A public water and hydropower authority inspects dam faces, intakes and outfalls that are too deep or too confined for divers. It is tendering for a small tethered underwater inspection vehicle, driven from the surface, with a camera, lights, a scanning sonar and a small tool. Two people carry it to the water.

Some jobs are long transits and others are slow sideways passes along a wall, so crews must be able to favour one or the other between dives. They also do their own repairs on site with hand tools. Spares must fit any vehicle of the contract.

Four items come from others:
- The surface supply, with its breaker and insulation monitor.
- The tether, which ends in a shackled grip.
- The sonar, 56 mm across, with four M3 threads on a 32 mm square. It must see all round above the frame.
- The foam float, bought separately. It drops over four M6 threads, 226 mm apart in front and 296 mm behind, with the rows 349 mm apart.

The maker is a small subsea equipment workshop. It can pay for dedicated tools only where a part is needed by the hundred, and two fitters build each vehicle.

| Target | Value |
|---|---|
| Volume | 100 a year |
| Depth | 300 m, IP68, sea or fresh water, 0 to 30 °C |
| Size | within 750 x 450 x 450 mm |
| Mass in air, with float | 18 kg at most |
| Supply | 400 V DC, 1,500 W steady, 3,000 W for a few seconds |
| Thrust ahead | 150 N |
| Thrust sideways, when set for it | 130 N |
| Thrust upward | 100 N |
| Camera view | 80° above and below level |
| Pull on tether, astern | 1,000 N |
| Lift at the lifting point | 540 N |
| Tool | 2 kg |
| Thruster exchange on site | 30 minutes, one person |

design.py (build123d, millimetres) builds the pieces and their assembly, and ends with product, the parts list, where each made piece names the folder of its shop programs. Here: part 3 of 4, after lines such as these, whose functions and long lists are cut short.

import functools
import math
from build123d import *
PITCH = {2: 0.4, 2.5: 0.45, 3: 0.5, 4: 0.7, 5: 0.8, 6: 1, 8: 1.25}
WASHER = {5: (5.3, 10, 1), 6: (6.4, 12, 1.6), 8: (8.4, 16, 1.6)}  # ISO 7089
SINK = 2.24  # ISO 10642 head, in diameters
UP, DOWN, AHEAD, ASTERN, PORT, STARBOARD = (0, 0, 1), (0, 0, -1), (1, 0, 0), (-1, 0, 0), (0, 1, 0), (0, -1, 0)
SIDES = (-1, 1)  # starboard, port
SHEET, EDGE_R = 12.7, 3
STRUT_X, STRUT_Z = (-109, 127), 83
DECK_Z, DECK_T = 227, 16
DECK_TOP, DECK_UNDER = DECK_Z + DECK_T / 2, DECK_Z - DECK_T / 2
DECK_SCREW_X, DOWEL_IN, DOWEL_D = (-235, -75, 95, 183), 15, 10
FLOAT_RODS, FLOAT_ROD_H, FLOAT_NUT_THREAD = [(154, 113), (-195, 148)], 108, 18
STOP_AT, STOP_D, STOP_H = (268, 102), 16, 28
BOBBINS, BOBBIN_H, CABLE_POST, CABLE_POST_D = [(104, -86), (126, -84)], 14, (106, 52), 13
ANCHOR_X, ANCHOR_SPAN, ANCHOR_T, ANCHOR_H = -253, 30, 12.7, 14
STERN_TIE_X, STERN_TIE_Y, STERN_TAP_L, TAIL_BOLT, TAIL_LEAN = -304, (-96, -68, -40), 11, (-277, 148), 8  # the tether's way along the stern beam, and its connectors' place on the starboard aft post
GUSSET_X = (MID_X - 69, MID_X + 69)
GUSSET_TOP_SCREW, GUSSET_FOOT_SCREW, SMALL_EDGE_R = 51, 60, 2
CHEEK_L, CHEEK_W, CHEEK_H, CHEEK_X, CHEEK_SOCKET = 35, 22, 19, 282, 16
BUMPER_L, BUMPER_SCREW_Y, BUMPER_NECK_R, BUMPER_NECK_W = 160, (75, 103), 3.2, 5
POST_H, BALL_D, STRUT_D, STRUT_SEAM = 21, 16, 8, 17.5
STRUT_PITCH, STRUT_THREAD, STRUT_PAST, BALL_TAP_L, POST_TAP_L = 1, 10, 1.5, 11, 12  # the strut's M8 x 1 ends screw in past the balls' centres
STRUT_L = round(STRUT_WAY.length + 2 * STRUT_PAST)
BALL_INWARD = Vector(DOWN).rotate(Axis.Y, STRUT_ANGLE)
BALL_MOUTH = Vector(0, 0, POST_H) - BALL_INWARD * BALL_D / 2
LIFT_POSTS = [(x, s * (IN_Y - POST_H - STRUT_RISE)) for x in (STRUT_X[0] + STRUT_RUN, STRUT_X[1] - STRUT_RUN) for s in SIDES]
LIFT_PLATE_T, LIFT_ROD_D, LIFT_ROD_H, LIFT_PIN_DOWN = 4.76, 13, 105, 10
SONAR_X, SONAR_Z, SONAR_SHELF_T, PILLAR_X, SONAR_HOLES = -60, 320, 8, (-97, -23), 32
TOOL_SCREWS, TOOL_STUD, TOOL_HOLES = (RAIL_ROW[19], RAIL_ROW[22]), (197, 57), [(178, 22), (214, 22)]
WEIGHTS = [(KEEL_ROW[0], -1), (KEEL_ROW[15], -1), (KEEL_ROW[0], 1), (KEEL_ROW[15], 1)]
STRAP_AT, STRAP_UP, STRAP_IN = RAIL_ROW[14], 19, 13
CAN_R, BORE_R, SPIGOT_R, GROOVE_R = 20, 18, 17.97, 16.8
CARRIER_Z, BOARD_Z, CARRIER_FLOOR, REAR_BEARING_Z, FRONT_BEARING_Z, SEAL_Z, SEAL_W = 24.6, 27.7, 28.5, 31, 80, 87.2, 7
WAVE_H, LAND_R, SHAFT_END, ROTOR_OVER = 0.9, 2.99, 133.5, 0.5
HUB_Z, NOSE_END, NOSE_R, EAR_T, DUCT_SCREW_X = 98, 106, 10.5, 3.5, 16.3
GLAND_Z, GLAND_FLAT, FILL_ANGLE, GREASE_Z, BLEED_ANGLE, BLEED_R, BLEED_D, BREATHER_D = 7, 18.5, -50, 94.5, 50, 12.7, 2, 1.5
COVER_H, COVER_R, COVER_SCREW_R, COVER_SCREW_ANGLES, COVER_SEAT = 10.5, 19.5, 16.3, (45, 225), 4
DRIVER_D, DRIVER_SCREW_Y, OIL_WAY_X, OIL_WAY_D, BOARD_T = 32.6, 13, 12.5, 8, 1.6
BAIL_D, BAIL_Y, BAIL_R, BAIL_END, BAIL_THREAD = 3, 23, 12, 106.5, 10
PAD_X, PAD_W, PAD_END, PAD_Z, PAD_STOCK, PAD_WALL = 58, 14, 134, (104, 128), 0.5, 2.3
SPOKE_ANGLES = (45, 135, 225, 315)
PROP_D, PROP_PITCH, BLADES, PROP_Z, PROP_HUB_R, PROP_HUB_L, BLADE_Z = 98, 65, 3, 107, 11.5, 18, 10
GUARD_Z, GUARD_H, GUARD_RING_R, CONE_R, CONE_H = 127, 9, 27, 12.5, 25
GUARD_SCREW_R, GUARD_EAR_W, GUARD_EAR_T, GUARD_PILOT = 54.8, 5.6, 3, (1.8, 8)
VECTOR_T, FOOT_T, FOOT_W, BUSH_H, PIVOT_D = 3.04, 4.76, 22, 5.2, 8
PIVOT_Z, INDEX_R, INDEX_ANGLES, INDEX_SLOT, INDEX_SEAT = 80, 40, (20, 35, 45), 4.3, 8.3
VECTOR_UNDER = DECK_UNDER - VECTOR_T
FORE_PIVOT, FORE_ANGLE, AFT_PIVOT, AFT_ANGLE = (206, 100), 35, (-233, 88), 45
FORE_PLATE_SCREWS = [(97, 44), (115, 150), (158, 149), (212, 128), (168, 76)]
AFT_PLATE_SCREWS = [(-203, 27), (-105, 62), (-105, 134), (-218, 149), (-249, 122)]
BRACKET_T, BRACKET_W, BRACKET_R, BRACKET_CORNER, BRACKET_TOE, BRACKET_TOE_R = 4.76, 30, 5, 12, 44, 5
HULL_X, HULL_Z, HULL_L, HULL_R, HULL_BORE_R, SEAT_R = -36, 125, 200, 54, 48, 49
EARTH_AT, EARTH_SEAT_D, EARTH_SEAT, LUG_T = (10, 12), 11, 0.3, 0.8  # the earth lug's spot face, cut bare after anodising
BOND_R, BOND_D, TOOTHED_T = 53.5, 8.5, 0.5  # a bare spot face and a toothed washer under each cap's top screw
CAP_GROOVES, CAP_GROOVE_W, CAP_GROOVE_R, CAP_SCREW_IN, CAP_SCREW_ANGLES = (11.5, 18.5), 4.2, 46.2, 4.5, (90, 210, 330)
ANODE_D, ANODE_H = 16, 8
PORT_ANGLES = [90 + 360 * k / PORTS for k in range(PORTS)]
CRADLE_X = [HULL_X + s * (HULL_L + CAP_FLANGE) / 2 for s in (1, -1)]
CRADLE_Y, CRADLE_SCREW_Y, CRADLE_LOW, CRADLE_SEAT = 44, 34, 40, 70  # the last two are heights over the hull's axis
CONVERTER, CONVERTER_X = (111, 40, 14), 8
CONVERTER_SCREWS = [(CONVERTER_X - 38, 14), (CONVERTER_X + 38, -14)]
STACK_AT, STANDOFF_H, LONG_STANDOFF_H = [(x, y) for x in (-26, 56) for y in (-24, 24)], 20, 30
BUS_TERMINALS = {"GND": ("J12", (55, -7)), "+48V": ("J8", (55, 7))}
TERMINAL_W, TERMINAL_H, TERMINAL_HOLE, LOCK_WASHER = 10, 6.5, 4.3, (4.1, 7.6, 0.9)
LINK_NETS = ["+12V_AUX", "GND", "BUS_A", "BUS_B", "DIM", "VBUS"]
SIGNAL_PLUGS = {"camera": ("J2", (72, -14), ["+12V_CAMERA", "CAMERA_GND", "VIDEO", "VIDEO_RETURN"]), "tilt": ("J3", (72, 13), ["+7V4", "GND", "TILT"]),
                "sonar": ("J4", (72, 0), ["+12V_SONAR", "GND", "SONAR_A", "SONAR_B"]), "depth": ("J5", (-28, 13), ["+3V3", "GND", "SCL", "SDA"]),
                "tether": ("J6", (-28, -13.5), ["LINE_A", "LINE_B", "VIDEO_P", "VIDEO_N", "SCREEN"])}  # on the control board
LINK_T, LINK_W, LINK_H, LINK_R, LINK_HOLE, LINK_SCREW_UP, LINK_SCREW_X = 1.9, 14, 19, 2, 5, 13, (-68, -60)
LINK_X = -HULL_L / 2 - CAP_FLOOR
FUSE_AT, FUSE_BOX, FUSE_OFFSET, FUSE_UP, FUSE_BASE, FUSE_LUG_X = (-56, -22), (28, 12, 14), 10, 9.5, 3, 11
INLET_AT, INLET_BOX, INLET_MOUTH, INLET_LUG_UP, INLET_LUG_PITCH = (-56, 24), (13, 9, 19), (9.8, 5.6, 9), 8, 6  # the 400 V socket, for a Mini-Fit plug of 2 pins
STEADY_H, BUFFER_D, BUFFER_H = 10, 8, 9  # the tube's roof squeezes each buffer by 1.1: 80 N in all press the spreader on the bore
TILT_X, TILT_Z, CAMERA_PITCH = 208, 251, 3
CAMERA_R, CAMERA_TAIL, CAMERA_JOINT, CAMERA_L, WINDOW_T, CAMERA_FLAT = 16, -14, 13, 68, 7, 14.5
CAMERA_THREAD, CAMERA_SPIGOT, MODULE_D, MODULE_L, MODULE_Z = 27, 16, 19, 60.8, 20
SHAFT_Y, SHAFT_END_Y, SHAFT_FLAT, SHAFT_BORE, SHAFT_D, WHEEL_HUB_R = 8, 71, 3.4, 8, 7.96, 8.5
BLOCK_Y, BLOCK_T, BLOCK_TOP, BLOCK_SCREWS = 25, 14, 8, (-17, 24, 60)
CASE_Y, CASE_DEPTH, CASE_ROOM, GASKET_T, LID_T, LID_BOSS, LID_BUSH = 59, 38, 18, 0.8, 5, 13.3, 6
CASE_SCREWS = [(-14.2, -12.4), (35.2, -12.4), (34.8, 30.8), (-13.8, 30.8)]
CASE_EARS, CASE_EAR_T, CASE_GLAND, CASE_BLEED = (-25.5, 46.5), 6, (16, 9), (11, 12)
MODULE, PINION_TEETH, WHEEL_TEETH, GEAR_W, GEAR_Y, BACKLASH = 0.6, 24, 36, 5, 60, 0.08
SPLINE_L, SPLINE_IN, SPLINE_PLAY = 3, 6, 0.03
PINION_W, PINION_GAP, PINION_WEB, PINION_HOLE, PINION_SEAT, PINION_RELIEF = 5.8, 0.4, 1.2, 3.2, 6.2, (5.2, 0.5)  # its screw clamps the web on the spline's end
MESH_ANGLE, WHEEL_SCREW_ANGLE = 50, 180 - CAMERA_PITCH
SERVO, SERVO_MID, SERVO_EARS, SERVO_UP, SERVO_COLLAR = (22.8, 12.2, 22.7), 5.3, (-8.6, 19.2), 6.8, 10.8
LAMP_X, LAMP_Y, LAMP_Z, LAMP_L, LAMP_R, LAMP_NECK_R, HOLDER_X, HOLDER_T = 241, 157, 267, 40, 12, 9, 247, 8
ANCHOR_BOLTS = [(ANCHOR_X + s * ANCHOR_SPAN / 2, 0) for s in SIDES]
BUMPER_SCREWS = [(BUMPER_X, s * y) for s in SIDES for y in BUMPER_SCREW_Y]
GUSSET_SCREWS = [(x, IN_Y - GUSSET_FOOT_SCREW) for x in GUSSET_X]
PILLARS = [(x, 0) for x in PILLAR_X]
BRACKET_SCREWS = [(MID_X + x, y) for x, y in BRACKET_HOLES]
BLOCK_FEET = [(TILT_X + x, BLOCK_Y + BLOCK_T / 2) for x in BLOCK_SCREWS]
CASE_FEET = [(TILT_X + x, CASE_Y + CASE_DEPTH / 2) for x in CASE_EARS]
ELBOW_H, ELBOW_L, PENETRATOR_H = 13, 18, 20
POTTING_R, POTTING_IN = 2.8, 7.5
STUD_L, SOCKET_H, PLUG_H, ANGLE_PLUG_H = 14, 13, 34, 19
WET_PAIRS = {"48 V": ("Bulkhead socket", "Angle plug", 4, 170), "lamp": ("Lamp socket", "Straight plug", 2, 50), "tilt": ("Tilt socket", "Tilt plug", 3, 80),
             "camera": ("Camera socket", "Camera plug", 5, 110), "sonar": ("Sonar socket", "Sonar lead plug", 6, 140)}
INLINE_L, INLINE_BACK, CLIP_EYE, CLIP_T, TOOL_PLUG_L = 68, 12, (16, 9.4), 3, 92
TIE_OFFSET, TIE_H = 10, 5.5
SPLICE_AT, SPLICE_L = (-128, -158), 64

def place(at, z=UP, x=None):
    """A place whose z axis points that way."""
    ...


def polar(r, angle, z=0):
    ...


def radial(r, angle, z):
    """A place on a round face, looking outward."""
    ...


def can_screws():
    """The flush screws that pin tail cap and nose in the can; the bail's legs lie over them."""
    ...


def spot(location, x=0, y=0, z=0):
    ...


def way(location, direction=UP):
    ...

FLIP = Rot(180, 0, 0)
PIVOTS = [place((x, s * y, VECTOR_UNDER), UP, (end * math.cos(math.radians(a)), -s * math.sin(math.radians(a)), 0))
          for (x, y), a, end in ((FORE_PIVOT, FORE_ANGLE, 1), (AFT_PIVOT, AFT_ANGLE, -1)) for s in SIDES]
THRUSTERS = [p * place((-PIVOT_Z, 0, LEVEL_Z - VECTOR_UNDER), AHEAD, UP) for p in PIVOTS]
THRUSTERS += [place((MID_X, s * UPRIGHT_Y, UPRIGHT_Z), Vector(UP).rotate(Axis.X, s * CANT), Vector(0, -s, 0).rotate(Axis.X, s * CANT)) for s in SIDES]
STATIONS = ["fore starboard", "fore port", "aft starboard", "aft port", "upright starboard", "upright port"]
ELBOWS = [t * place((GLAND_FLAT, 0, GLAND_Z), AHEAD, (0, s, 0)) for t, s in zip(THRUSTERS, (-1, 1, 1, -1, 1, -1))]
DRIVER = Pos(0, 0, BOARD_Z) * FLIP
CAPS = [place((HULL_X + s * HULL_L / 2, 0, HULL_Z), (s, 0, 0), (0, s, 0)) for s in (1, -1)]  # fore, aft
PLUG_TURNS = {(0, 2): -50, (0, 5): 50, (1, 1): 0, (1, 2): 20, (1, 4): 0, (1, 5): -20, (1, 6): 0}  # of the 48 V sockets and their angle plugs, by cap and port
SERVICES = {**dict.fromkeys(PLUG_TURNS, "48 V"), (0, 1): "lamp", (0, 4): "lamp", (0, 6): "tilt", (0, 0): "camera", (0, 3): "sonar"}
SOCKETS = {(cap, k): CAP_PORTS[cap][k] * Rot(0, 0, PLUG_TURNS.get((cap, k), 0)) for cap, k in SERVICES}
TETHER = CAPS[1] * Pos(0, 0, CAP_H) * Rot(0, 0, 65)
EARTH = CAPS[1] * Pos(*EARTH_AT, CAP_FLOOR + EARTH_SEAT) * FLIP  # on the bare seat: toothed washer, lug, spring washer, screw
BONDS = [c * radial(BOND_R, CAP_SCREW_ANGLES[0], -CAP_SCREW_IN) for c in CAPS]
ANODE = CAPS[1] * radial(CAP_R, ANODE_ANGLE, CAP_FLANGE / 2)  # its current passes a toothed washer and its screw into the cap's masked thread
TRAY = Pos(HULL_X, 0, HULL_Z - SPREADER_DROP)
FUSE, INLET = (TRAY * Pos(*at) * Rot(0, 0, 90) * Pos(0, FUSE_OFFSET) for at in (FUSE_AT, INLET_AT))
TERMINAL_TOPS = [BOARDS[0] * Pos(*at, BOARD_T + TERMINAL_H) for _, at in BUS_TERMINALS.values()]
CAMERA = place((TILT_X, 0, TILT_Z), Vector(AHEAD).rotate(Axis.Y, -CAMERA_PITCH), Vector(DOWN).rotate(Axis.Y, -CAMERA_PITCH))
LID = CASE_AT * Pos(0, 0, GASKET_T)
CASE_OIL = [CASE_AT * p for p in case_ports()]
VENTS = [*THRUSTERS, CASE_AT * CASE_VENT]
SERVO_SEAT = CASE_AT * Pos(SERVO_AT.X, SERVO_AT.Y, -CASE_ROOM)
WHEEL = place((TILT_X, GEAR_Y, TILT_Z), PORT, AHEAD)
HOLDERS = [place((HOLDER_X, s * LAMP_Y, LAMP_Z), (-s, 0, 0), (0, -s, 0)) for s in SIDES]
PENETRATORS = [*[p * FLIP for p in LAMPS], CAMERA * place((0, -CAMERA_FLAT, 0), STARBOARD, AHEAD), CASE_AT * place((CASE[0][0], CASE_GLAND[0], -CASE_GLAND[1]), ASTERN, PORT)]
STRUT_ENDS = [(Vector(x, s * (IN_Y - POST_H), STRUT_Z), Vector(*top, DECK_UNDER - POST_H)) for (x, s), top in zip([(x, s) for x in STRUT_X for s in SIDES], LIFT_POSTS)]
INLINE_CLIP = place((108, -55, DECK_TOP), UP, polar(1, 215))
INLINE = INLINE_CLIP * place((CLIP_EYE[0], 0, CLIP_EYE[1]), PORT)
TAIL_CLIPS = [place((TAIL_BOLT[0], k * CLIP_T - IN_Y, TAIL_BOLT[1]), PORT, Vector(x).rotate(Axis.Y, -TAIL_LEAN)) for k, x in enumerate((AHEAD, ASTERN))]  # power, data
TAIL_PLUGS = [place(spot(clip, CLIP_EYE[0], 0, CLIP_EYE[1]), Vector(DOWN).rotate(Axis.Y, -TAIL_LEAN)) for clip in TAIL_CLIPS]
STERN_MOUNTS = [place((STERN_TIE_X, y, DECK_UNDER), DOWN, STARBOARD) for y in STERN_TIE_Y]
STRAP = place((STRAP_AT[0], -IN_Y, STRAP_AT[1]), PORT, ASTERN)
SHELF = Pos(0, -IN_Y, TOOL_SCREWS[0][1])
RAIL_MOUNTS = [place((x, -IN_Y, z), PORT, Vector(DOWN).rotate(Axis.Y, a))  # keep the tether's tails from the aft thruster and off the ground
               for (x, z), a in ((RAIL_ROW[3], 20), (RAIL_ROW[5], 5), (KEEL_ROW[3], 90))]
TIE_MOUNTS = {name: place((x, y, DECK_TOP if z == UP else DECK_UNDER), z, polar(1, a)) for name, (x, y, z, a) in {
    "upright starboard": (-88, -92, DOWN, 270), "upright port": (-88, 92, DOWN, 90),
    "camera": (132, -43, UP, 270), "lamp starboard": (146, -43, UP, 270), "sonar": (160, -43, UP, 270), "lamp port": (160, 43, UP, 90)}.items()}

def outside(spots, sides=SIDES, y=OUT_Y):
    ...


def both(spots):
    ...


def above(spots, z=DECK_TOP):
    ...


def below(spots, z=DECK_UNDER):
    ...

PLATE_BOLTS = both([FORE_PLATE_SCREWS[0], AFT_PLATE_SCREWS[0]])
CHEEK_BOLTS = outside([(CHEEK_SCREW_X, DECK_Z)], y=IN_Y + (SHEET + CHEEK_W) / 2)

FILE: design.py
WASHERS = {
    6: {"sides": outside([*[(x, DECK_Z) for x in DECK_SCREW_X], *[(x, DECK_TOP + GUSSET_TOP_SCREW) for x in GUSSET_X]]), "shelf": outside(TOOL_SCREWS, [-1]),
        "cradles": above(both([(x, CRADLE_SCREW_Y) for x in CRADLE_X])), "struts": outside([(x, STRUT_Z) for x in STRUT_X]), "weights": [outside([at], [s])[0] for at, s in WEIGHTS],
        "strap": outside([STRAP_AT], [-1]), "hull": above([(x, 0) for x in CRADLE_X], HULL_Z + CRADLE_SEAT), "anchor nuts": above(ANCHOR_BOLTS)},
    5: {"gussets": below(both(GUSSET_SCREWS)), "pillars": below(PILLARS), "splice": above([SPLICE_AT]), "plate bolts": below(PLATE_BOLTS, VECTOR_UNDER), "plate nuts": above(PLATE_BOLTS),
        "brackets": below(both(BRACKET_SCREWS)), "clip": [INLINE_CLIP * Pos(0, 0, CLIP_T)], **{f"propeller {n}": [t * Pos(0, 0, PROP_Z + PROP_HUB_L)] for n, t in enumerate(THRUSTERS, 1)},
        "tail bolt": outside([TAIL_BOLT], [-1]), "tail nut": [TAIL_CLIPS[1] * Pos(0, 0, CLIP_T)]}}


def on_washers(d, *uses):
    return {use: [p * Pos(0, 0, WASHER[d][2]) for p in WASHERS[d][use]] for use in uses}


# Each fastener's standard, and its places by what it fastens. Screws in metal threads are set in medium thread locker, which also seals the thread; nuts have nylon inserts.
# The earth screw, the caps' bond screws and the anode's screw take no thread locker or jointing compound: their lock washers hold them.
# Where else stainless steel meets aluminium in the sea, heads, studs and the tilt shaft's end are bedded in jointing compound.
FASTENERS = {
    **{f"Washer M{d}": (f"ISO7089 M{d}", uses) for d, uses in WASHERS.items()},
    "Earth washer": ("spring lock washer M4, DIN 127 B, 4.1 x 7.6 x 0.9", {"earth": [EARTH * Pos(0, 0, TOOTHED_T + LUG_T)], "bus": [p * Pos(0, 0, LUG_T) for p in TERMINAL_TOPS]}),
    "Toothed washer": ("toothed lock washer M4, DIN 6797 A, 4.3 x 8 x 0.5, A4", {"caps": BONDS, "earth seat": [EARTH], "anode": [ANODE * Pos(0, 0, ANODE_H)]}),
    "Screw M8x20": ("ISO7380 M8x20", {"lift rod": below([(0, 0)], DECK_TOP)}),
    "Screw M6x40": ("ISO7380 M6x40", {"anchor": below(ANCHOR_BOLTS, DECK_UNDER - ANCHOR_H)}),
    "Screw M6x35": ("ISO7380 M6x35", on_washers(6, "sides", "shelf", "cradles")),
    "Screw M6x30": ("ISO7380 M6x30", {"lift plate": above(LIFT_POSTS, DECK_TOP + LIFT_PLATE_T)}),
    "Screw M6x25": ("ISO7380 M6x25", on_washers(6, "struts", "weights", "strap", "hull")),
    "Screw M6x16": ("ISO7380 M6x16", {"tool": [SHELF * Pos(*TOOL_STUD, SHEET / 2 + 3)]}),
    "Screw M5x40": ("ISO7380 M5x40", {"stops": above(both([STOP_AT]), DECK_TOP + STOP_H)}),
    "Screw M5x30": ("ISO7380 M5x30", {**on_washers(5, "gussets", "pillars", "plate bolts", "tail bolt"), **{f"cheek {n}": [p] for n, p in enumerate(CHEEK_BOLTS, 1)}}),
    "Screw M5x25": ("ISO7380 M5x25", {**on_washers(5, "splice", "brackets"), "post": above([CABLE_POST], DECK_TOP + BOBBIN_H)}),
    "Screw M5x20": ("ISO7380 M5x20", {"sonar shelf": above(PILLARS, SONAR_Z)}),
    "Screw M5x16": ("ISO7380 M5x16", {"plates": below(both(FORE_PLATE_SCREWS[1:] + AFT_PLATE_SCREWS[1:]), VECTOR_UNDER), **on_washers(5, "clip")}),
    "Screw M5x10": ("ISO7380 M5x10", {f"pivot {n}": [p * Pos(0, 0, BUSH_H)] for n, p in enumerate(PIVOTS, 1)}),
    "Oil washer": ("NYLON M5", {"oil": CASE_OIL}),
    "Screw M5x6": ("ISO7380 M5x6", {"oil": [p * Pos(0, 0, WASHER[5][2]) for p in CASE_OIL]}),
    "Screw M4x35": ("ISO7045 M4x35", {"block": above(BLOCK_FEET, TILT_Z + BLOCK_TOP)}),
    "Screw M4x25": ("ISO7380 M4x25", {"holders": below(both([(HOLDER_X, LAMP_Y)]))}),
    "Screw M4x16": ("ISO7380 M4x16", {"case": above(CASE_FEET, DECK_TOP + CASE_EAR_T), "ties": [p * Pos(0, 0, 2) for p in TIE_MOUNTS.values()], "anode": [ANODE * Pos(0, 0, ANODE_H + TOOTHED_T)]}),
    "Screw M4x12": ("ISO7380 M4x12", {"caps": [*[p * Pos(0, 0, TOOTHED_T) for p in BONDS], *[c * radial(HULL_R, a, -CAP_SCREW_IN) for c in CAPS for a in CAP_SCREW_ANGLES[1:]]],
                                      "bobbins": below(BOBBINS, VECTOR_UNDER), "stern ties": [p * Pos(0, 0, 2) for p in STERN_MOUNTS],
                                      "tab": outside([(0, DECK_TOP + LIFT_PLATE_T + LIFT_ROD_H - LIFT_PIN_DOWN)], [-1], LIFT_ROD_D / 2)}),
    "Screw M4x10": ("ISO7380 M4x10", {**{f"pad {n}": [THRUSTERS[n - 1] * radial(PAD_X + BRACKET_T, 0, z) for z in PAD_Z] for n in (5, 6)}, "earth": [EARTH * Pos(0, 0, TOOTHED_T + LUG_T + LOCK_WASHER[2])]}),
    "Screw M4x8": ("ISO7380 M4x8", {"link": [TRAY * place((LINK_X + LINK_T, 0, LINK_SCREW_UP), AHEAD)], "bus": [p * Pos(0, 0, LUG_T + LOCK_WASHER[2]) for p in TERMINAL_TOPS]}),
    "Foot screw": ("ISO10642 M4x10", {f"pad {n}": [p * Pos(z - PIVOT_Z, 0, 0) for z in PAD_Z] for n, p in enumerate(PIVOTS, 1)}),
    "Lock screw": ("ISO10642 M4x10", {f"lock {n}": [p * Pos(-INDEX_R, 0, VECTOR_T + (SINK * 4 - INDEX_SEAT) / 2)] for n, p in enumerate(PIVOTS, 1)}),
    "Screw M3x30": ("ISO7045 M3x30", {"sonar": below(both([(SONAR_X + k * SONAR_HOLES / 2, SONAR_HOLES / 2) for k in SIDES]), SONAR_Z - SONAR_SHELF_T)}),
    "Screw M3x20": ("ISO7045 M3x20", {"converter": [TRAY * Pos(x, y, CONVERTER[2]) for x, y in CONVERTER_SCREWS]}),
    "Screw M3x12": ("ISO7045 M3x12", {"lid": [LID * Pos(x, y, LID_T) for x, y in CASE_SCREWS]}),
    "Screw M3x10": ("ISO7045 M3x10", {f"cover {n}": [t * Pos(polar(COVER_SCREW_R, a, -COVER_SEAT)) * FLIP for a in COVER_SCREW_ANGLES] for n, t in enumerate(VENTS, 1)}),
    "Screw M3x8": ("ISO7045 M3x8", {**{f"duct {n}": [t * Pos(s * DUCT_SCREW_X, 0, HUB_Z + EAR_T) for s in SIDES] for n, t in enumerate(THRUSTERS, 1)},
                                    "pinion": [SERVO_SEAT * Pos(0, 0, SERVO_COLLAR + SPLINE_L + PINION_WEB)], "fuse": [TRAY * Pos(*at, FUSE_BASE) for at in (FUSE_AT, INLET_AT)],
                                    "spreader": [TRAY * Pos(x, 0, LINK_T) for x in LINK_SCREW_X]}),
    "Can screw": ("ISO10642 M2.5x6", {f"can {n}": [t * p for p in sum(can_screws(), [])] for n, t in enumerate(THRUSTERS, 1)}),
    "Fill screw": ("self-sealing countersunk screw M2.5 x 6 with an O-ring under its head, A4",
                   {f"fill {n}": [t * radial(CAN_R, a, z) for a, z in ((FILL_ANGLE, GLAND_Z), (FILL_ANGLE, GREASE_Z), (BLEED_ANGLE, GREASE_Z))] for n, t in enumerate(THRUSTERS, 1)}),
    "Screw M2x6": ("ISO7045 M2x6", {**{f"driver {n}": [t * DRIVER * Pos(0, s * DRIVER_SCREW_Y, BOARD_T) for s in SIDES] for n, t in enumerate(THRUSTERS, 1)},
                                    "servo": [SERVO_SEAT * Pos(x, 0, 2.5) for x in SERVO_EARS]}),
    "Guard screw": ("TAPPING 2.2x9.5", {f"guard {n}": [t * Pos(polar(GUARD_SCREW_R, a, GUARD_Z + GUARD_EAR_T)) for a in SPOKE_ANGLES] for n, t in enumerate(THRUSTERS, 1)}),

    "Set screw M3x5": ("ISO4026 M3x5", {"wheel": [WHEEL * radial(SHAFT_FLAT + 5, WHEEL_SCREW_ANGLE, GEAR_W + 3)], "hub": [CAMERA * Pos(0, SHAFT_Y + 3.5, -SHAFT_FLAT - 5) * FLIP],
                                        **{f"lamp {n}": [p * radial(LAMP_NECK_R + 5, 0, 0)] for n, p in enumerate(HOLDERS, 1)}}),
    "Set screw M4x12": ("ISO4026 M4x12", {"bumpers": [place((x + BUMPER_NECK_R + 12, y, DECK_Z), AHEAD) for x, y in BUMPER_SCREWS]}),
    "Nut M6": ("ISO7040 M6", {**on_washers(6, "anchor nuts"), "strap nut": [STRAP * Pos(0, 0, 2)]}),
    "Nut M5": ("ISO7040 M5", {**on_washers(5, "plate nuts", "tail nut", *[f"propeller {n + 1}" for n in range(len(THRUSTERS))]),
                               **{f"cheek {n}": [p * Pos(0, 0, -CHEEK_W) * FLIP] for n, p in enumerate(CHEEK_BOLTS, 1)}}),
    "Nut M3": ("ISO10511 M3", {f"bail {n}": [t * Pos(0, s * BAIL_Y, HUB_Z + EAR_T) for s in SIDES] for n, t in enumerate(THRUSTERS, 1)}),
}


def fitted(name, piece):
    return [p * piece for places in FASTENERS[name][1].values() for p in places]


def each(places, piece, *within):
    """A copy of the piece at each place, or at each of several spots within it."""
    return [p * q * piece for p in places for q in within or [Pos()]]


# ---- What each piece is
def made(material, finish, *names):
    return {name: {"folder": name.lower().replace(" ", "_"), "material": material, "finish": finish} for name in names}


def unit(name, material, finish, grams, *threads):
    return {"bought": name, "material": material, "finish": finish, "grams": grams, **({"threads": list(threads)} if threads else {})}


def thread(male, d, start, end, pitch=None):
    point = lambda p: list(p) if isinstance(p, (tuple, Vector)) else [0, 0, p]
    return {"male": male, "d": d, "pitch": pitch or PITCH[d], "from": point(start), "to": point(end)}


ALUMINIUM, STAINLESS, ACETAL = "aluminium 6061-T6", "stainless steel 316", "acetal (POM)"
MOTOR = "frameless brushless motor 36 x 36, bore 8, 48 V, 0.13 N m/A, 0.6 N m in oil"
SERVO_UNIT = "micro servo 23 x 12, steel gears, case vented for oil, 270 deg, 7.4 V, 0.6 N m"
SONAR_UNIT = "scanning sonar 56 mm, 700 kHz, 12 V 4 W, with its angled lead"
CAMERA_UNIT = "colour bullet camera module 19 mm with a 300 lm ring of white LEDs that its photocell switches, 12 V 4 W"
PENETRATOR_UNIT = "cable penetrator M8 x 1 with face seal, moulded on its lead"
PIECES = {
    **made("HDPE", "black plastic", "Deck", "Side plate", "Gusset", "Cradle", "Tool shelf"),
    **made(ACETAL, "black plastic", "Bumper cheek", "Float stop", "Cable bobbin", "Cable post", "Tool washer", "Sonar shelf", "Sonar spacer", "Sonar pillar", "Tail cover", "Compensator piston", "Tilt block", "Tilt spacer"),
    **made(ALUMINIUM, "black anodised", "Bumper rod", "Float rod", "Strut", "Ball post", "Lift rod", "Motor can", "Motor nose", "Bearing carrier", "Tail cap",
           "Hull tube", "End cap", "Camera hub", "Tilt case", "Tilt lid", "Lamp body", "Lamp holder"),
    **made(ALUMINIUM, "#1c4f94 anodised", "Camera barrel"),
    **made(ALUMINIUM, "aluminium", "Heat spreader"),
    **made(ALUMINIUM, "#c4160c anodised aluminium", "Fore vector plate", "Aft vector plate"),
    **made("aluminium 5052-H32", "aluminium", "Spreader link"),
    **made(STAINLESS, "stainless steel", "Tether anchor", "Ballast weight", "Thruster foot", "Nut strip", "Pivot bush", "Motor shaft", "Bail", "Tilt shaft", "Tilt pinion"),
    **made(STAINLESS, "black paint", "Lift plate", "Upright bracket"),
    **made("brass C360", "brass", "Tilt wheel"),
    **made("phenolic laminate", "#c9c896 plastic", "Lift tab"),
    **made("PA6-GF30", "black plastic", "Duct", "Propeller", "Outlet guard"),
    **made("rubber NBR", "black rubber", "Tilt gasket"),
    **made("acrylic", "clear", "Camera window", "Lamp window"),
    **made("FR4", "green", "Driver board", "Power board", "Control board"),
    **{name: {"bought": standard, "material": STAINLESS, "finish": "stainless steel"} for name, (standard, _) in FASTENERS.items()},
    "Barrel nut": unit("cross dowel barrel nut M6, 10 x 16, slotted, A4", STAINLESS, "stainless steel", 7.5, thread(False, 6, (-5, 0, 0), (5, 0, 0))),
    "Short barrel nut": unit("cross dowel barrel nut M6, 10 x 12, slotted, A4", STAINLESS, "stainless steel", 5.6, thread(False, 6, (-5, 0, 0), (5, 0, 0))),
    "Drive pin": {"bought": "ISO2338 2x12", "material": STAINLESS, "finish": "stainless steel"},
    "Can screw": {"bought": FASTENERS["Can screw"][0], "material": STAINLESS, "finish": "blackened steel"},
    "Fill screw": unit(FASTENERS["Fill screw"][0], STAINLESS, "blackened steel", 0.3, thread(True, 2.5, -1.55, -6)),
    "Oil washer": {"bought": FASTENERS["Oil washer"][0]},
    "Earth washer": unit(FASTENERS["Earth washer"][0], "zinc steel", "zinc steel", 0.19),
    "Toothed washer": unit(FASTENERS["Toothed washer"][0], STAINLESS, "stainless steel", 0.13),
    "Wave washer": {**unit("wave spring washer for bearing 696, 14.6 x 11.8 x 0.2, 20 N", "spring steel", "bright steel", 0.09), "flexible": True},
    "Diaphragm": unit("rolling diaphragm for bore 22 and piston 19, stroke 7, fabric-reinforced nbr 0.4 thick, flange 27", "rubber", "black rubber", 0.6),
    "Compensator spring": unit("conical compression spring 13.8 / 8 x 0.7, free length 17.5, 0.45 N/mm, A4", STAINLESS, "stainless steel", 0.6),
    "Bore circlip": {**unit("bore circlip DIN 472 19 x 1, groove 20 x 1.1", "spring steel", "blackened spring steel", 0.8), "flexible": True},
    "Shaft circlip": {**unit("shaft circlip DIN 471 6 x 0.7, groove 5.7 x 0.8", "spring steel", "blackened spring steel", 0.14), "flexible": True},
    "Window retaining ring": {**unit("snap ring for a 20 mm bore, groove 21 x 0.8, A4", STAINLESS, "blackened steel", 0.5), "flexible": True},
    "Lead bush": unit("PTFE insulating bush 7 x 8 x 8.5", "PTFE", "white plastic", 0.2),
    "Thrust washer": {"bought": "ISO7089 M8", "material": STAINLESS, "finish": "stainless steel"},
    "Motor O-ring": {"bought": "ORING 33x1.5"},
    "Hull O-ring": {"bought": "ORING 91.7x3.53"},
    "Camera O-ring": {"bought": "ORING 25x1.5"},
    "Lamp O-ring": {"bought": "ORING 17x1.5"},
    "Tail bearing inner": {"bought": "BEARING 696"},  # clearance C3, for its pressed inner ring
    "Tail bearing outer": {"bought": "BEARING 696"},
    "Nose bearing inner": {"bought": "BEARING 626"},  # clearance C3, since both its rings are pressed
    "Nose bearing outer": {"bought": "BEARING 626"},
    "Shaft seal": unit("rotary shaft seal 6 x 16 x 7, type A, nbr, A4 garter", "rubber", "black rubber", 2.7),  # the outer seals' garter springs lie in the sea
    "Tilt seal": unit("rotary shaft seal 8 x 16 x 5, type A, nbr, A4 garter", "rubber", "black rubber", 1.6),
    "Tilt bush": unit("wrapped composite bush 8 x 10 x 6", "mild steel strip with sintered bronze and PTFE lining", "tin-plated steel", 1.3),
    "Stator stack": unit(MOTOR, "laminated silicon steel", "steel", 170),
    "Stator windings": unit(MOTOR, "copper, potted", "copper", 20),
    "Magnet rotor": unit(MOTOR, "steel ring with neodymium magnets", "nickel", 76),
    "Servo case": unit(SERVO_UNIT, "aluminium", "black plastic", 19),
    "Servo output": unit(SERVO_UNIT, "steel", "steel", 0.75, thread(False, 3, -SPLINE_IN, SPLINE_L)),
    "Camera module": unit(CAMERA_UNIT, "aluminium", "black plastic", 32),
    "Camera LED ring": unit(CAMERA_UNIT, "aluminium", "#d8d08a plastic", 2.4),
    "LED module": unit("LED module 17 mm with reflectors and a driver that dims from 55 C, 1080 lm, 12 V 10 W", "aluminium", "#d8d08a plastic", 4),
    "Sonar body": unit(SONAR_UNIT, "aluminium", "black anodised", 260, *[thread(False, 3, (x, y, 0), (x, y, 7)) for x, y in both([(k * SONAR_HOLES / 2, SONAR_HOLES / 2) for k in SIDES])]),
    "Sonar boot": unit(SONAR_UNIT, "polyurethane", "#1d4fa3 plastic", 45),
    "Sonar cap": unit(SONAR_UNIT, "polyurethane", "black plastic", 10),
    "Sonar plug": unit(SONAR_UNIT, "polyurethane", "black plastic", 6),
    "Bus converter": unit("isolated DC bus converter 400 V to 48 V, 3000 W, chassis mount 111 x 40 x 14", "aluminium", "black anodised", 240),
    "Bus terminal": unit("solder-in screw terminal M4, 10 x 10 x 6.5, 8 pins, 85 A, tinned brass", "brass", "nickel", 4.5, thread(False, 4, 0, TERMINAL_H)),
    "Standoff": unit("hexagon standoff M3 x 20, male-female, nickel-plated brass", "brass", "nickel", 4.45, thread(True, 3, 0, -6), thread(False, 3, STANDOFF_H - 6, STANDOFF_H)),
    "Long standoff": unit("hexagon standoff M3 x 30, male-female, nickel-plated brass", "brass", "nickel", 6.7, thread(True, 3, 0, -6), thread(False, 3, LONG_STANDOFF_H - 6, LONG_STANDOFF_H)),
    "Steady post": unit("hexagon standoff M3 x 10, male-female, nickel-plated brass", "brass", "nickel", 2.2, thread(True, 3, 0, -6), thread(False, 3, STEADY_H - 6, STEADY_H)),
    "Tray buffer": unit("domed rubber buffer 8 x 9 with M3 stud, nbr 80 Shore A", "rubber", "black rubber", 0.7, thread(True, 3, 0, -6)),
    "Fuse holder": unit("shrouded chassis fuse holder 5 x 20 with clips and solder lugs, 600 V", "PBT", "black plastic", 4.5),
    "Fuse": unit("ceramic fuse 5 x 20, T 6.3 A, 400 V DC", "ceramic", "nickel", 1),
    "Power inlet": unit("shrouded chassis socket for a Mini-Fit plug, 2 pins, with solder lugs, 600 V 9 A", "PA6", "white plastic", 3),
    "Anode": unit("zinc button anode 16 x 8", "zinc", "zinc", 10),
    # The sockets of right-angle plugs are positionable: their keys are turned to suit the lead's way, then their hexagon, a sealing jam nut, is tightened
    **{socket: unit(f"wet-mate micro bulkhead socket M10 x 1, {pins} pins, keys {angle} deg apart, {'positionable, ' if service == '48 V' else ''}with face seal and pigtails, 600 V 10 A",
                    STAINLESS, "stainless steel", 24, thread(True, 10, 0, -STUD_L, 1)) for service, (socket, _, pins, angle) in WET_PAIRS.items()},
    "Depth sensor": unit("pressure and temperature sensor 50 bar, I2C, 3.3 V, M10 x 1 with face seal", STAINLESS, "stainless steel", 26, thread(True, 10, 0, -STUD_L, 1)),
    "Blanking plug": unit("blanking plug M10 x 1 with face seal", STAINLESS, "stainless steel", 20, thread(True, 10, 0, -STUD_L, 1)),
    "Vacuum plug": unit("vacuum test plug M16 x 1.5 with face seal", STAINLESS, "stainless steel", 42, thread(True, 16, 0, -STUD_L, 1.5)),
    "Tether socket": unit("wet-mate bulkhead connector M16 x 1.5, 8 pins, positionable, with face seal and moulded pigtails, 600 V 10 A", STAINLESS, "stainless steel", 65, thread(True, 16, 0, -STUD_L, 1.5)),
    "Tether plug": unit("wet-mate plug, 8 shrouded contacts, right-angle, keyed, moulded on the tether whip", "rubber", "black rubber", 28),
    **{plug: unit(f"wet-mate micro plug, {'right-angle' if service == '48 V' else 'straight'}, {pins} contacts, keyways {angle} deg apart, moulded on its lead", "rubber", "black rubber",
                  14 if service == "48 V" else 12) for service, (_, plug, pins, angle) in WET_PAIRS.items()},
    "Elbow penetrator": unit("swivel elbow cable penetrator M8 x 1 with face seal, moulded on its lead", "polyurethane on stainless steel", "black plastic", 13, thread(True, 8, 0, -7, 1)),
    "Penetrator": unit(PENETRATOR_UNIT, STAINLESS, "blackened steel", 6, thread(True, 8, 0, -6, 1)),
    "Penetrator boot": unit(PENETRATOR_UNIT, "polyurethane", "black plastic", 1.5),
    "Sonar connector": unit("wet-mate inline connector pair, 6 pins", "polyurethane", "dark grey plastic", 22),
    "Tether power connector": unit("wet-mate inline connector pair with locking sleeve, 3 pins, earth first, 600 V 10 A", "polyurethane", "black plastic", 22),
    "Tether data connector": unit("wet-mate inline connector pair with locking sleeve, 5 pins", "polyurethane", "black plastic", 22),
    "Tool connector": unit("wet-mate inline socket with locking sleeve and dummy plug, 4 pins", "polyurethane", "black plastic", 48),
    "Tether splice": unit("moulded Y splice of the tether whip, M5 insert", "polyurethane", "black plastic", 30, thread(False, 5, 0, -11)),
    "Ball strap": unit("rubber ball strap clip 20 mm", "rubber", "black rubber", 5),
    "P-clip": unit("P-clip for 16 mm, 12 wide, M5, weatherproof nylon", "PA6", "black plastic", 1.64),
    "Tie mount": unit("screw-on cable tie mount 19 x 9.5, M4, black", "PA6", "black plastic", 0.6),
    "Rail tie mount": unit("push-in cable tie mount for a 6.4 mm hole, black", "PA6", "black plastic", 0.75),
}
FLOAT_THREAD, SHAFT_THREAD = DECK_T + 3, 8.2
CAMERA_THREAD_Z = (CAMERA_JOINT + 8, CAMERA_JOINT + CAMERA_SPIGOT + 2)
for piece, threads in {
    "Motor shaft": [thread(True, 5, SHAFT_END - SHAFT_THREAD, SHAFT_END)],
    "Float rod": [thread(True, 6, 0, FLOAT_THREAD), thread(True, 6, FLOAT_ROD_H + DECK_T - FLOAT_NUT_THREAD, FLOAT_ROD_H + DECK_T)],
    "Deck": [thread(False, 6, (x, y, -DECK_T / 2), (x, y, DECK_T / 2)) for x, y in both(FLOAT_RODS)],
    "Strut": [thread(True, STRUT_D, z, z + STRUT_THREAD, STRUT_PITCH) for z in (0, STRUT_L - STRUT_THREAD)],
    "Ball post": [thread(False, STRUT_D, BALL_MOUTH, BALL_MOUTH + BALL_INWARD * BALL_TAP_L, STRUT_PITCH)],
    "Camera hub": [thread(True, CAMERA_THREAD, CAMERA_JOINT + 9, CAMERA_JOINT + CAMERA_SPIGOT, 1)],
    "Camera barrel": [thread(False, CAMERA_THREAD, *CAMERA_THREAD_Z, 1)],
}.items():
    PIECES[piece]["threads"] = threads


# ---- What moves
def copies(name, *numbers):
    return [f"{name}-{n}" for n in numbers]


def of(n, *names):
    return [f"{name}-{n}" for name in names]


def pair(name, n):
    return copies(name, 2 * n - 1, 2 * n)


def wet_copy(port, half):
    return f"{WET_PAIRS[SERVICES[port]][half]}-{[p for p in SERVICES if SERVICES[p] == SERVICES[port]].index(port) + 1}"


def socket_at(port):
    return wet_copy(port, 0)


def plug_at(port):
    return wet_copy(port, 1)


def fasteners(use):
    """The copies that fasten this, with their places."""
    return {f"{name}-{k}": p for name, (_, uses) in FASTENERS.items() for k, (u, p) in enumerate([(u, p) for u in uses for p in uses[u]], 1) if u == use}


SLACKENED = {"lock": 4 * 360, "pivot": 180}  # lifts the lock screw's cone out of its seat, and frees the pivot
GLAND = ("Penetrator", "Penetrator boot")
BODIES = {"frame": ["Deck-1"]}
JOINTS, JOINS = [], []
for n, (station, thruster) in enumerate(zip(STATIONS, THRUSTERS), 1):
    carrier = f"{station} thruster" if n <= len(PIVOTS) else "frame"
    if n <= len(PIVOTS):
        pivot, angle, sense = PIVOTS[n - 1], FORE_ANGLE if n < 3 else AFT_ANGLE, (1, -1, -1, 1)[n - 1]
        BODIES[carrier] = [*of(n, "Thruster foot", "Pivot bush", "Motor can", "Motor nose", "Bearing carrier", "Tail cap", "Stator stack", "Stator windings",
                               "Diaphragm", "Compensator piston", "Compensator spring", "Tail cover",
                               "Tail bearing outer", "Nose bearing outer", "Wave washer", "Bore circlip", "Lead bush", "Driver board", "Elbow penetrator", "Duct", "Nut strip", "Bail", "Outlet guard"),
                           *pair("Motor O-ring", n), *pair("Shaft seal", n),
                           *[c for use in ("pad", "cover", "driver", "guard", "can", "fill", "duct", "bail") for c in fasteners(f"{use} {n}")]]
        JOINTS.append({"name": f"{station} vector", "type": "hinge", "on": "frame", "moves": carrier, "at": spot(pivot), "axis": [0, 0, sense],
                       "range": [INDEX_ANGLES[0] - angle, INDEX_ANGLES[-1] - angle], "after": {f"{station} {use}": turn for use, turn in SLACKENED.items()},
                       "holds_by": [f"Lock screw-{n}", f"{'Fore' if n < 3 else 'Aft'} vector plate-{2 - n % 2}"]})
        for use, x, d in (("lock", -INDEX_R, 4), ("pivot", 0, 5)):
            BODIES[f"{station} {use} screw"] = list(fasteners(f"{use} {n}"))
            JOINTS.append({"name": f"{station} {use}", "type": "screw", "on": carrier, "moves": f"{station} {use} screw", "at": spot(pivot, x), "axis": UP, "pitch": PITCH[d],
                           "range": [0, 14 * 360], "comes_out": True})
    BODIES[f"{station} rotor"] = [*of(n, "Motor shaft", "Magnet rotor", "Tail bearing inner", "Nose bearing inner", "Shaft circlip", "Drive pin", "Propeller"), *fasteners(f"propeller {n}")]
    JOINTS.append({"name": f"{station} propeller", "type": "hinge", "on": carrier, "moves": f"{station} rotor", "at": spot(thruster, z=FRONT_BEARING_Z), "axis": way(thruster)})
    JOINS += [[*of(n, a, b), how] for a, b, how in (
        ("Magnet rotor", "Motor shaft", "glue"), ("Stator stack", "Motor can", "glue"), ("Bearing carrier", "Motor can", "glue"), ("Bearing carrier", "Stator stack", "glue"), ("Drive pin", "Motor shaft", "press"),
        ("Tail bearing inner", "Motor shaft", "press"), ("Nose bearing inner", "Motor shaft", "press"),
        ("Nose bearing outer", "Motor nose", "press"))]
    JOINS += [[seal, f"Motor nose-{n}", "press"] for seal in pair("Shaft seal", n)]
BODIES["camera"] = [*of(1, "Camera hub", "Camera barrel", "Camera window", "Camera module", "Camera LED ring", "Tilt shaft", "Tilt wheel", "Tilt spacer", "Thrust washer"), *pair("Camera O-ring", 1), *of(3, *GLAND), *fasteners("hub"), *fasteners("wheel")]
BODIES["pinion"] = ["Tilt pinion-1", "Servo output-1", *fasteners("pinion")]
JOINTS += [{"name": "camera tilt", "type": "hinge", "on": "frame", "moves": "camera", "at": spot(CAMERA), "axis": STARBOARD, "range": [-90 - CAMERA_PITCH, 90 - CAMERA_PITCH]},
           {"name": "tilt servo", "type": "hinge", "on": "frame", "moves": "pinion", "at": spot(SERVO_SEAT), "axis": STARBOARD}]
JOINS += [*[[*of(n, "LED module", "Lamp body"), "glue"] for n in (1, 2)],
          *[[terminal, "Power board-1", "solder"] for terminal in pair("Bus terminal", 1)],
          ["Camera module-1", "Camera hub-1", "glue"], ["Camera window-1", "Camera barrel-1", "glue"],
          *[[piece, "Tilt lid-1", "press"] for piece in ("Tilt bush-1", *pair("Tilt seal", 1))],
          *[[plug_at(port), socket_at(port), "press"] for port in SOCKETS],  # pushed on by hand and held by their own locking sleeves
          ["Tether plug-1", "Tether socket-1", "press"], *[[mount, "Side plate-1", "press"] for mount in copies("Rail tie mount", 1, 2, 3)],
          *[[f"{name} connector-1", f"P-clip-{n}", "clamp"] for n, name in enumerate(("Sonar", "Tether power", "Tether data"), 1)], ["Tool connector-1", "Ball strap-1", "clamp"]]


def running(*turns):
    """The propellers are right-handed: a positive turn drives a thruster duct first."""
    return {f"{station} propeller": 360 * t for station, t in zip(STATIONS, turns)}


SHOW = [{"move": {**running(0, 0, 0, 0, -4, -4), "camera tilt": -80}, "seconds": 1.5},
        {"light": True, "seconds": 0.3},
        {"move": {**running(4, 4, -4, -4, -5, -5), "camera tilt": 0}, "seconds": 1.5},
        {"move": {**running(8, 0, 0, -8, -6, -6), "camera tilt": 80}, "seconds": 1.5},
        {"move": {**running(8, 0, 0, -8, -2, -2), "camera tilt": 0}, "seconds": 1},
        {"move": {f"{s} {use}": turn for s in STATIONS[:4] for use, turn in SLACKENED.items()}, "seconds": 0.4},
        {"move": {j["name"]: j["range"][0] for j in JOINTS if j["name"].endswith("vector")}, "seconds": 0.8},
        {"move": {f"{s} {use}": 0 for s in STATIONS[:4] for use in SLACKENED}, "seconds": 0.4}]


# ---- Order of assembly
def put(names, direction=None, travel=60):
    return {"put": [names] if isinstance(names, str) else names, **({"from": list(direction), "travel": travel} if direction else {})}


def screw(*uses, travel=42):
    return [put(name, way(p), travel) for use in uses for name, p in fasteners(use).items()]


def group(name, steps, direction, travel):
    return [{"group": name, "steps": steps}, put(f"@{name}", direction, travel)]


def compensator_steps(n):
    """The charging screw holds the piston back from here until the fill and bleed screws are in."""
    return [put(copy, way(VENTS[n - 1], DOWN), 10) for copy in of(n, "Diaphragm", "Compensator piston", "Compensator spring", "Tail cover")]


def thruster_steps(n):
    t = THRUSTERS[n - 1]
    out, tail, pad = way(t), way(t, DOWN), way(t, AHEAD)
    tail_ring, nose_ring = pair("Motor O-ring", n)
    return [put(f"Motor nose-{n}"), put(nose_ring, tail, 15), put(of(n, "Nose bearing inner", "Nose bearing outer"), tail, 12), put(f"Bore circlip-{n}", tail, 6),
            *group(f"rotor {n}", [put(f"Motor shaft-{n}"), put(f"Magnet rotor-{n}", tail, 50), put(of(n, "Tail bearing inner", "Tail bearing outer"), tail, 10)], tail, 60),
            put(f"Shaft circlip-{n}", out, 50), *[put(seal, out, 50) for seal in pair("Shaft seal", n)],
            *group(f"stator {n}", [put(f"Bearing carrier-{n}"), put(f"Wave washer-{n}", out, 15), put(of(n, "Stator stack", "Stator windings"), out, 15), put(f"Lead bush-{n}", tail, 15),
                                   put(f"Driver board-{n}", tail, 20), *screw(f"driver {n}", travel=20), put(f"Motor can-{n}", out, 70)], tail, 65),
            *group(f"tail {n}", [put(f"Tail cap-{n}"), put(tail_ring, out, 10), put(f"Elbow penetrator-{n}", pad, 12)], tail, 14), *screw(f"can {n}", travel=8),
            *compensator_steps(n), *screw(f"cover {n}", f"fill {n}", travel=14),
            put(f"Drive pin-{n}", way(t, PORT), 12), *group(f"duct {n}", [put(f"Duct-{n}"), put(f"Nut strip-{n}", out, 45)], out, 45),
            put(f"Bail-{n}", tail, 120), *screw(f"duct {n}", f"bail {n}", travel=45),
            put(f"Propeller-{n}", out, 35), *screw(f"propeller {n}", travel=22), put(f"Outlet guard-{n}", out, 15), *screw(f"guard {n}", travel=10),
            put(f"Thruster foot-{n}" if n <= len(PIVOTS) else f"Upright bracket-{n - len(PIVOTS)}", pad, 10), *screw(f"pad {n}", travel=12)]


def cap_steps(n, *fittings):
    out = way(CAPS[n - 1])
    return [put(f"End cap-{n}"), put([*fittings, *[socket_at(port) for port in SOCKETS if port[0] == n - 1]], out, 20), put(pair("Hull O-ring", n), way(CAPS[n - 1], DOWN), 25)]


# All four of the converter's screw terminals are wired while it lies open, before the power board covers it; the aft cap's 400 V comes by a plug
TRAY_STEPS = [put("Heat spreader-1"), put("Bus converter-1", UP, 10), *screw("converter", travel=20), put(["Fuse holder-1", "Power inlet-1"], UP, 10), *screw("fuse", travel=20), put("Fuse-1", UP, 15),
              put(copies("Standoff", 1, 2, 3, 4), UP, 20), *group("power board", [put("Power board-1"), put(pair("Bus terminal", 1), UP, 10)], UP, 10), *screw("bus", travel=15),
              put(copies("Long standoff", 1, 2, 3, 4), UP, 10), put("Control board-1", UP, 10),
              put(copies("Steady post", 1, 2, 3, 4), UP, 10), put(copies("Tray buffer", 1, 2, 3, 4), UP, 10)]
HULL_STEPS = [*cap_steps(2, "Tether socket-1", "Depth sensor-1", "Blanking plug-1"), *screw("earth seat", "earth"), put("Spreader link-1", AHEAD, 40), *screw("link"),
              *group("tray", TRAY_STEPS, AHEAD, 40), *screw("spreader"), put("Hull tube-1", AHEAD, 190),
              *group("fore cap", cap_steps(1, "Vacuum plug-1"), AHEAD, 30), *screw("caps", travel=15),
              put("Anode-1", way(ANODE), 10), *screw("anode", travel=20), put(pair("Cradle", 1), UP, 20), *screw("hull")]
TILT_STEPS = [put("Tilt case-1"), put(["Servo case-1", "Servo output-1"], STARBOARD, 40), *screw("servo", travel=25), put(of(4, *GLAND), ASTERN, 10),
              put("Tilt pinion-1", STARBOARD, 10), *screw("pinion", travel=10), put("Tilt gasket-1", STARBOARD, 5),
              *group("tilt lid", [put("Tilt lid-1"), put("Tilt bush-1", PORT, 10), *[put(seal, STARBOARD, 20) for seal in pair("Tilt seal", 1)], put("Tilt shaft-1", PORT, 55),
                                  put("Thrust washer-1", PORT, 15), put("Tilt wheel-1", PORT, 15), *screw("wheel", travel=10)], STARBOARD, 20),
              *compensator_steps(7), *screw("cover 7", "lid", "oil", travel=15), put("Tilt block-1", STARBOARD, 35), put("Tilt spacer-1", STARBOARD, 20),
              *group("camera", [put("Camera hub-1"), put(of(3, *GLAND), STARBOARD, 10), put("Camera O-ring-1", way(CAMERA), 16), put(of(1, "Camera module", "Camera LED ring"), way(CAMERA), 12),
                                put("Camera barrel-1", way(CAMERA), 70),
                                *group("window", [put("Camera window-1"), put("Camera O-ring-2", way(CAMERA, DOWN), 8)], way(CAMERA), 10)], STARBOARD, 12), *screw("hub", travel=15)]
ORDER = [put("Deck-1"), put(copies("Barrel nut", *range(1, 9)), UP, 20),
         *group("bobbin plate", [put("Fore vector plate-1"), put(pair("Cable bobbin", 1), UP, 10), *screw("bobbins")], DOWN, 20),
         put(["Fore vector plate-2", *pair("Aft vector plate", 1)], DOWN, 10), *screw("plates", "plate bolts", "plate nuts"),
         *[put(f"Tie mount-{n}", way(p), 10) for n, p in enumerate([*TIE_MOUNTS.values(), *STERN_MOUNTS], 1)], *screw("ties", "stern ties"), put("Cable post-1", UP, 10), *screw("post"),
         put("Tether anchor-1", DOWN, 10), *screw("anchor", "anchor nuts"),
         put(copies("Gusset", 1, 2, 3, 4), UP, 10), *screw("gussets"), put(copies("Short barrel nut", 1, 2, 3, 4), AHEAD, 15),
         put(pair("Sonar pillar", 1), UP, 10), *screw("pillars"),
         *[step for n in range(1, 5) for step in (*group(f"thruster {n}", thruster_steps(n), DOWN, 100), put(f"Pivot bush-{n}", UP, 25), *screw(f"pivot {n}", f"lock {n}"))],
         *group("lifting point", [put("Lift plate-1"), put("Lift rod-1", UP, 10), *screw("lift rod")], UP, 10),
         *[step for n, (low, high) in enumerate(STRUT_ENDS, 1) for step in group(f"strut {n}", [
             put(f"Strut-{n}"), put(f"Ball post-{2 * n - 1}", (low - high).normalized(), 12), put(f"Ball post-{2 * n}", (high - low).normalized(), 12)], DOWN, 20)], *screw("lift plate"),
         *[step for n in (5, 6) for step in group(f"thruster {n}", thruster_steps(n), UP, 130)], *screw("brackets", travel=26),
         *group("hull", HULL_STEPS, DOWN, 160), *screw("cradles"),
         *group("tilt unit", TILT_STEPS, UP, 40), *screw("case", "block"),
         *[step for n in (1, 2) for step in group(f"lamp {n}", [
             put(f"Lamp body-{n}"), put(f"Lamp holder-{n}", ASTERN, 15), *screw(f"lamp {n}", travel=8), put(of(n, *GLAND), ASTERN, 10), put(f"LED module-{n}", AHEAD, 15),
             *group(f"lamp window {n}", [put(f"Lamp window-{n}"), put(f"Lamp O-ring-{n}", ASTERN, 6)], AHEAD, 10), put(f"Window retaining ring-{n}", AHEAD, 6)], UP, 20)], *screw("holders", travel=26),
         put(pair("Float stop", 1), UP, 20), *screw("stops"),
         *group("sonar", [put("Sonar shelf-1"), put("Sonar spacer-1", UP, 10), put(of(1, "Sonar body", "Sonar boot", "Sonar cap", "Sonar plug"), UP, 10), *screw("sonar")], UP, 40), *screw("sonar shelf"),
         put("Lift tab-1", UP, 25), *screw("tab", travel=14),
         *group("inline", [put("Sonar connector-1"), put("P-clip-1", way(INLINE, DOWN), 20)], UP, 20), *screw("clip"), put("Tether splice-1", DOWN, 20), *screw("splice"),
         *[put([plug_at(port) for port in SOCKETS if port[0] == n], way(cap), 10) for n, cap in enumerate(CAPS)], put("Tether plug-1", ASTERN, 20),
         put("Bumper rod-1", STARBOARD, 100), put("Bumper rod-2", PORT, 100),
         *[step for n, s in enumerate(SIDES, 1) for step in group(f"side {n}", [put(f"Side plate-{n}"), put(f"Bumper cheek-{n}", AHEAD, 25), *screw(f"cheek {n}")], (0, s, 0), 30)],
         *screw("sides", "struts", "bumpers"), put(copies("Rail tie mount", 1, 2, 3), PORT, 10), *screw("tail bolt"),
         *[step for n, use in enumerate(("power", "data"), 2) for step in group(f"tether {use}", [put(f"Tether {use} connector-1"), put(f"P-clip-{n}", way(TAIL_PLUGS[n - 2], DOWN), 20)], PORT, 17)], *screw("tail nut", travel=14),
         *[put(f"Ballast weight-{n}", (0, -s, 0), 10) for n, (_, s) in enumerate(WEIGHTS, 1)], *screw("weights"),
         *group("tool shelf", [put("Tool shelf-1"), put("Tool washer-1", UP, 5), *screw("tool")], PORT, 10), *screw("shelf"),
         {"group": "tool lead", "steps": [put("Tool connector-1"), put("Ball strap-1", AHEAD, 60)]}, {"put": ["@tool lead"], "path": [[0, 30, 0], [0, 0, -110]]},
         *screw("strap", "strap nut", travel=26),
         put(copies("Float rod", 1, 2, 3, 4), UP, 20)]

# ---- Wiring
# 400 V, 3.7 A, 6.2 A at peak: from the surface unit, which has the breaker, insulation monitor and stop switch, by the tether whip, a plug on the tray and a 6.3 A time-lag fuse to the 3000 W bus converter.
# The tether's grip is shackled to the tow bar. Its two legs are tied under the stern beam and plug into the whip's tails on the starboard aft post, outboard of the duct.
# Earth: a core of its own, to a lug on a toothed washer and a bare seat in the aft cap; the caps' top screws, in masked threads and on toothed washers in bare spot faces, carry it and the anode's current on to tube and fore cap.
# 48 V, 29.5 A, and 50 A of the converter's 62 A while all six thrusters speed up: converter to power board, whose brake chopper holds the bus under 54 V.
# An 8 A time-lag fuse in clips and one lead (48 V and RS-485) serve each thruster's driver board, which runs its motor without sensors at 4.6 A, 8 A while it speeds up; the tool has 1 A.
# 12 V, 3.1 A: made on the power board, for the two dimmed lamps (0.85 A and a 1.5 A fuse each) and, behind a 2 A fuse, for the control board.
# Made on the control board, each proof against a short: 12 V, 0.33 A isolated for the camera and its LED ring, 12 V, 0.35 A for the sonar, 7.4 V, 0.8 A for the tilt servo and 3.3 V, 0.1 A for logic and depth sensor.
# Leads are tied, or cut so short, that none reaches a propeller.
# Cores are (net, colour, AWG, amps), in the order of the pins.
BUS_PAIR = [("BUS_A", "white", 26, 0.05), ("BUS_B", "blue", 26, 0.05)]
TETHER_POWER = [("+400V", "red", 18, 3.7), ("400V_RETURN", "black", 18, 3.7), ("PE", "green-yellow", 18, 0)]
THRUSTER_AMPS, TOOL_AMPS, BUS_AMPS, LINK_AMPS = 4.6, 1, 29.5, 1.4
AREA = {18: "0.75", 20: "0.75", 24: "0.25", 26: "0.14"}  # of the sea cable's core that goes on from a wire


def outlet_cores(n):
    amps = THRUSTER_AMPS if n <= len(THRUSTERS) else TOOL_AMPS
    return [(f"+48V_{n}", "red", 20, amps), ("GND", "black", 20, amps), *BUS_PAIR]


def lamp_cores(n):
    return [(f"+12V_{n}", "red", 24, 0.85), (f"LAMP_{n}", "black", 24, 0.85)]


def signal_cores(nets, amps):
    return [(net, colour, 26, amps if k < 2 else 0.02) for k, (net, colour) in enumerate(zip(nets, ("red", "black", "white", "blue", "orange", "violet")))]


CORES = {use: signal_cores(SIGNAL_PLUGS[use][2], amps) for use, amps in (("camera", 0.33), ("tilt", 0.8), ("sonar", 0.35), ("depth", 0.01), ("tether", 0.05))}
TETHER_CORES = TETHER_POWER + CORES["tether"]
TETHER_PIN = {core[0]: pin for pin, core in enumerate(TETHER_CORES, 1)}  # of plug and socket alike


def end(copy, by, location, at=(0, 0, 0), out=UP, row=None, **more):
    return {"on": copy, "by": by, "at": spot(location, *at), "out": way(location, out), **({"row": way(location, row)} if row else {}), **more}


def wires(cores, first=1, to="b", nets=None, kind="PTFE"):
    return [[net if not nets or nets[k] == net else f"{net}>{nets[k]}", f"a.{first + k}", f"{to}.{k + 1}", f"AWG{awg} {kind} {colour}", amps] for k, (net, colour, awg, amps) in enumerate(cores)]


def pigtail(name, a, b, joined, *run, twisted=False, **more):
    """Single wires inside a housing."""
    via = ["a", *run, "b"]
    return {"name": name, "ends": {"a": a, "b": b}, "runs": [{"via": via, "cover": "twisted"} if twisted else via], "wires": joined, **more}


def mount_tie(name, d):
    return {"tie": f"Tie mount-{list(TIE_MOUNTS).index(name) + 1}", "at": spot(TIE_MOUNTS[name], TIE_OFFSET, 0, TIE_H + d / 2), "along": way(TIE_MOUNTS[name], AHEAD)}


def strut_tie(n, share, beside, along, d):
    """Round a strut, that share of the way up."""
    low, high = STRUT_ENDS[n - 1]
    return {"tie": f"Strut-{n}", "at": spot(place(low + (high - low) * share, beside), z=(STRUT_D + d) / 2), "along": along}


def stern_tie(n, d):
    return {"tie": f"Tie mount-{len(TIE_MOUNTS) + n}", "at": spot(STERN_MOUNTS[n - 1], TIE_OFFSET, 0, TIE_H + d / 2), "along": PORT}


def rail_tie(n, d):
    return {"tie": f"Rail tie mount-{n}", "at": spot(RAIL_MOUNTS[n - 1], z=TIE_H + d / 2), "along": way(RAIL_MOUNTS[n - 1], AHEAD)}


def cable(d, cores, start="a", to="b", screened=False, skip=0):
    """A black polyurethane cable in the sea; its data cores are twisted pairs."""
    kind = f"{len(cores)}x{AREA[cores[0][2]]} black PUR {'screened twisted-pair ' * screened}robot cable"
    return {"kind": kind, "d": d, "from": start, "to": to, "cores": [[net, str(k), str(k + skip), f"{colour} {AREA[awg]} mm2", amps] for k, (net, colour, awg, amps) in enumerate(cores, 1)]}


def lead(name, a, b, d, cores, *run, screened=False, **holds):
    return {"name": name, "ends": {"a": a, "b": b}, "holds": holds, "runs": [["a", *run, "b"]], "cables": [cable(d, cores, screened=screened)]}


def socket_back(cap, k):
    return end(socket_at((cap, k)), "lead", SOCKETS[cap, k], (0, 0, -STUD_L), DOWN, PORT, pitch=1.5)


def plug(cap, k):
    if (cap, k) in PLUG_TURNS:
        return end(plug_at((cap, k)), "mould", SOCKETS[cap, k], (ELBOW_L, 0, ANGLE_PLUG_H), AHEAD)
    return end(plug_at((cap, k)), "mould", SOCKETS[cap, k], (0, 0, PLUG_H))


def converter_inlet(y):
    return end("Bus converter-1", "screw", TRAY, (CONVERTER_X - CONVERTER[0] / 2, y, 6), ASTERN)


def fuse_lug(s):
    return end("Fuse holder-1", "solder", FUSE, (s * FUSE_LUG_X, 0, FUSE_UP))


def inlet_lug(s):
    return end("Power inlet-1", "solder", INLET, (-INLET_BOX[0] / 2 - 2, s * INLET_LUG_PITCH / 2, INLET_LUG_UP), ASTERN)


def tail_plug(n, z, out):
    return end(f"Tether {('power', 'data')[n]} connector-1", "mould", TAIL_PLUGS[n], (0, 0, z), out)


def elbow(n):
    return end(f"Elbow penetrator-{n}", "mould", ELBOWS[n - 1], (ELBOW_L, 0, ELBOW_H), AHEAD)


def penetrator(n):
    return end(f"Penetrator boot-{n}", "mould", PENETRATORS[n - 1], (0, 0, PENETRATOR_H))


def penetrator_back(n):
    return end(f"Penetrator boot-{n}", "lead", PENETRATORS[n - 1], (0, 0, -POTTING_IN), DOWN, AHEAD, pitch=1.1)


def header(board, ref):
    return {"board": f"{board} board-1", "ref": ref, "keyed": "numbered sleeves"}


def side(s, *points):
    """Points of the port side, taken to either side."""
    return [[x, s * y, z] for x, y, z in points]


def coil(location, r, z0, z1, turns, start):
    """Service slack, stowed as a helix."""
    count = round(4 * turns)
    return [spot(location, *polar(r, start + 90 * k, z0 + (z1 - z0) * k / count)) for k in range(count + 1)]


def cap_curl(k, r, turns=0.75):
    """The fore cap is plugged in 100 mm off the tube, and given a turn as it is pushed home: its pigtails curl up in its hollow."""
    return coil(CAPS[0], r, 3, -5, turns, PORT_ANGLES[k] + 45)


SPLICE = Pos(*SPLICE_AT, DECK_UNDER)
HARNESSES = [
    *[pigtail(name, end("Bus converter-1", "screw", TRAY, (CONVERTER_X + CONVERTER[0] / 2, y, 4), AHEAD),
              end(f"Bus terminal-{n}", "ring M4", TERMINAL_TOPS[n - 1], out=AHEAD, row=UP, after="@power board", mm2=10), wires([(net, colour, 8, BUS_AMPS)]),
              52, *[spot(TRAY, x, y, z) for x, z in ((74, 5), (82, 17), (74, 29))], after="Bus converter-1")
      for n, (name, colour, (net, (_, (_, y)))) in enumerate(zip(("Bus return", "Bus"), ("black", "red"), BUS_TERMINALS.items()), 1)],

    pigtail("Link", header("Power", "J11"), header("Control", "J1"), wires(signal_cores(LINK_NETS, LINK_AMPS)), 60, [-12, 34, 146], [-12, 25, 161], after="Control board-1"),
    {"name": "Tether pigtail", "after": "@tray",
     "ends": {"a": end("Tether socket-1", "lead", TETHER, (0, 0, -STUD_L), DOWN, pins={str(pin): spot(TETHER, *polar(5, 135 + 45 * pin, -STUD_L)) for pin in TETHER_PIN.values()}),
              "b": header("Control", "J6"), "power": end("Power inlet-1", "Mini-Fit 2", INLET, (0, 0, INLET_BOX[2]), UP, PORT),
              "earth": end("Toothed washer-3", "ring M4", EARTH, (0, 0, TOOTHED_T), PORT, UP)},
     "runs": [{"via": ["a", 115, [-118, -4, 134], [-92, -11, 160], [-73, -13.5, 165], "b"], "cover": "twisted"},
              {"via": ["a", 70, [-128, 6, 131], [-113, 19, 140], "power"], "cover": "sleeve"}, ["a", 44, [-132, -8, 125], [-138, -14, 119], "earth"]],
     "wires": [*wires(TETHER_POWER[:2], to="power", kind="PTFE 600 V"), *wires(TETHER_POWER[2:], TETHER_PIN["PE"], "earth", kind="PTFE 600 V"), *wires(CORES["tether"], TETHER_PIN["LINE_A"])]},
    pigtail("Inlet lead", inlet_lug(1), fuse_lug(-1), wires(TETHER_POWER[:1], kind="PTFE 600 V"), 66, [-105, 0, 110], [-104, -22, 118], after="Power inlet-1"),
    pigtail("Fuse lead", fuse_lug(1), converter_inlet(-7), wires([("+400V_FUSED", *TETHER_POWER[0][1:])], kind="PTFE 600 V"), 39, [-98, -10, 114], [-92, -8, 106], after="Fuse holder-1"),
    pigtail("Return lead", inlet_lug(-1), converter_inlet(7), wires(TETHER_POWER[1:2], kind="PTFE 600 V"), 21, after="Power inlet-1"),
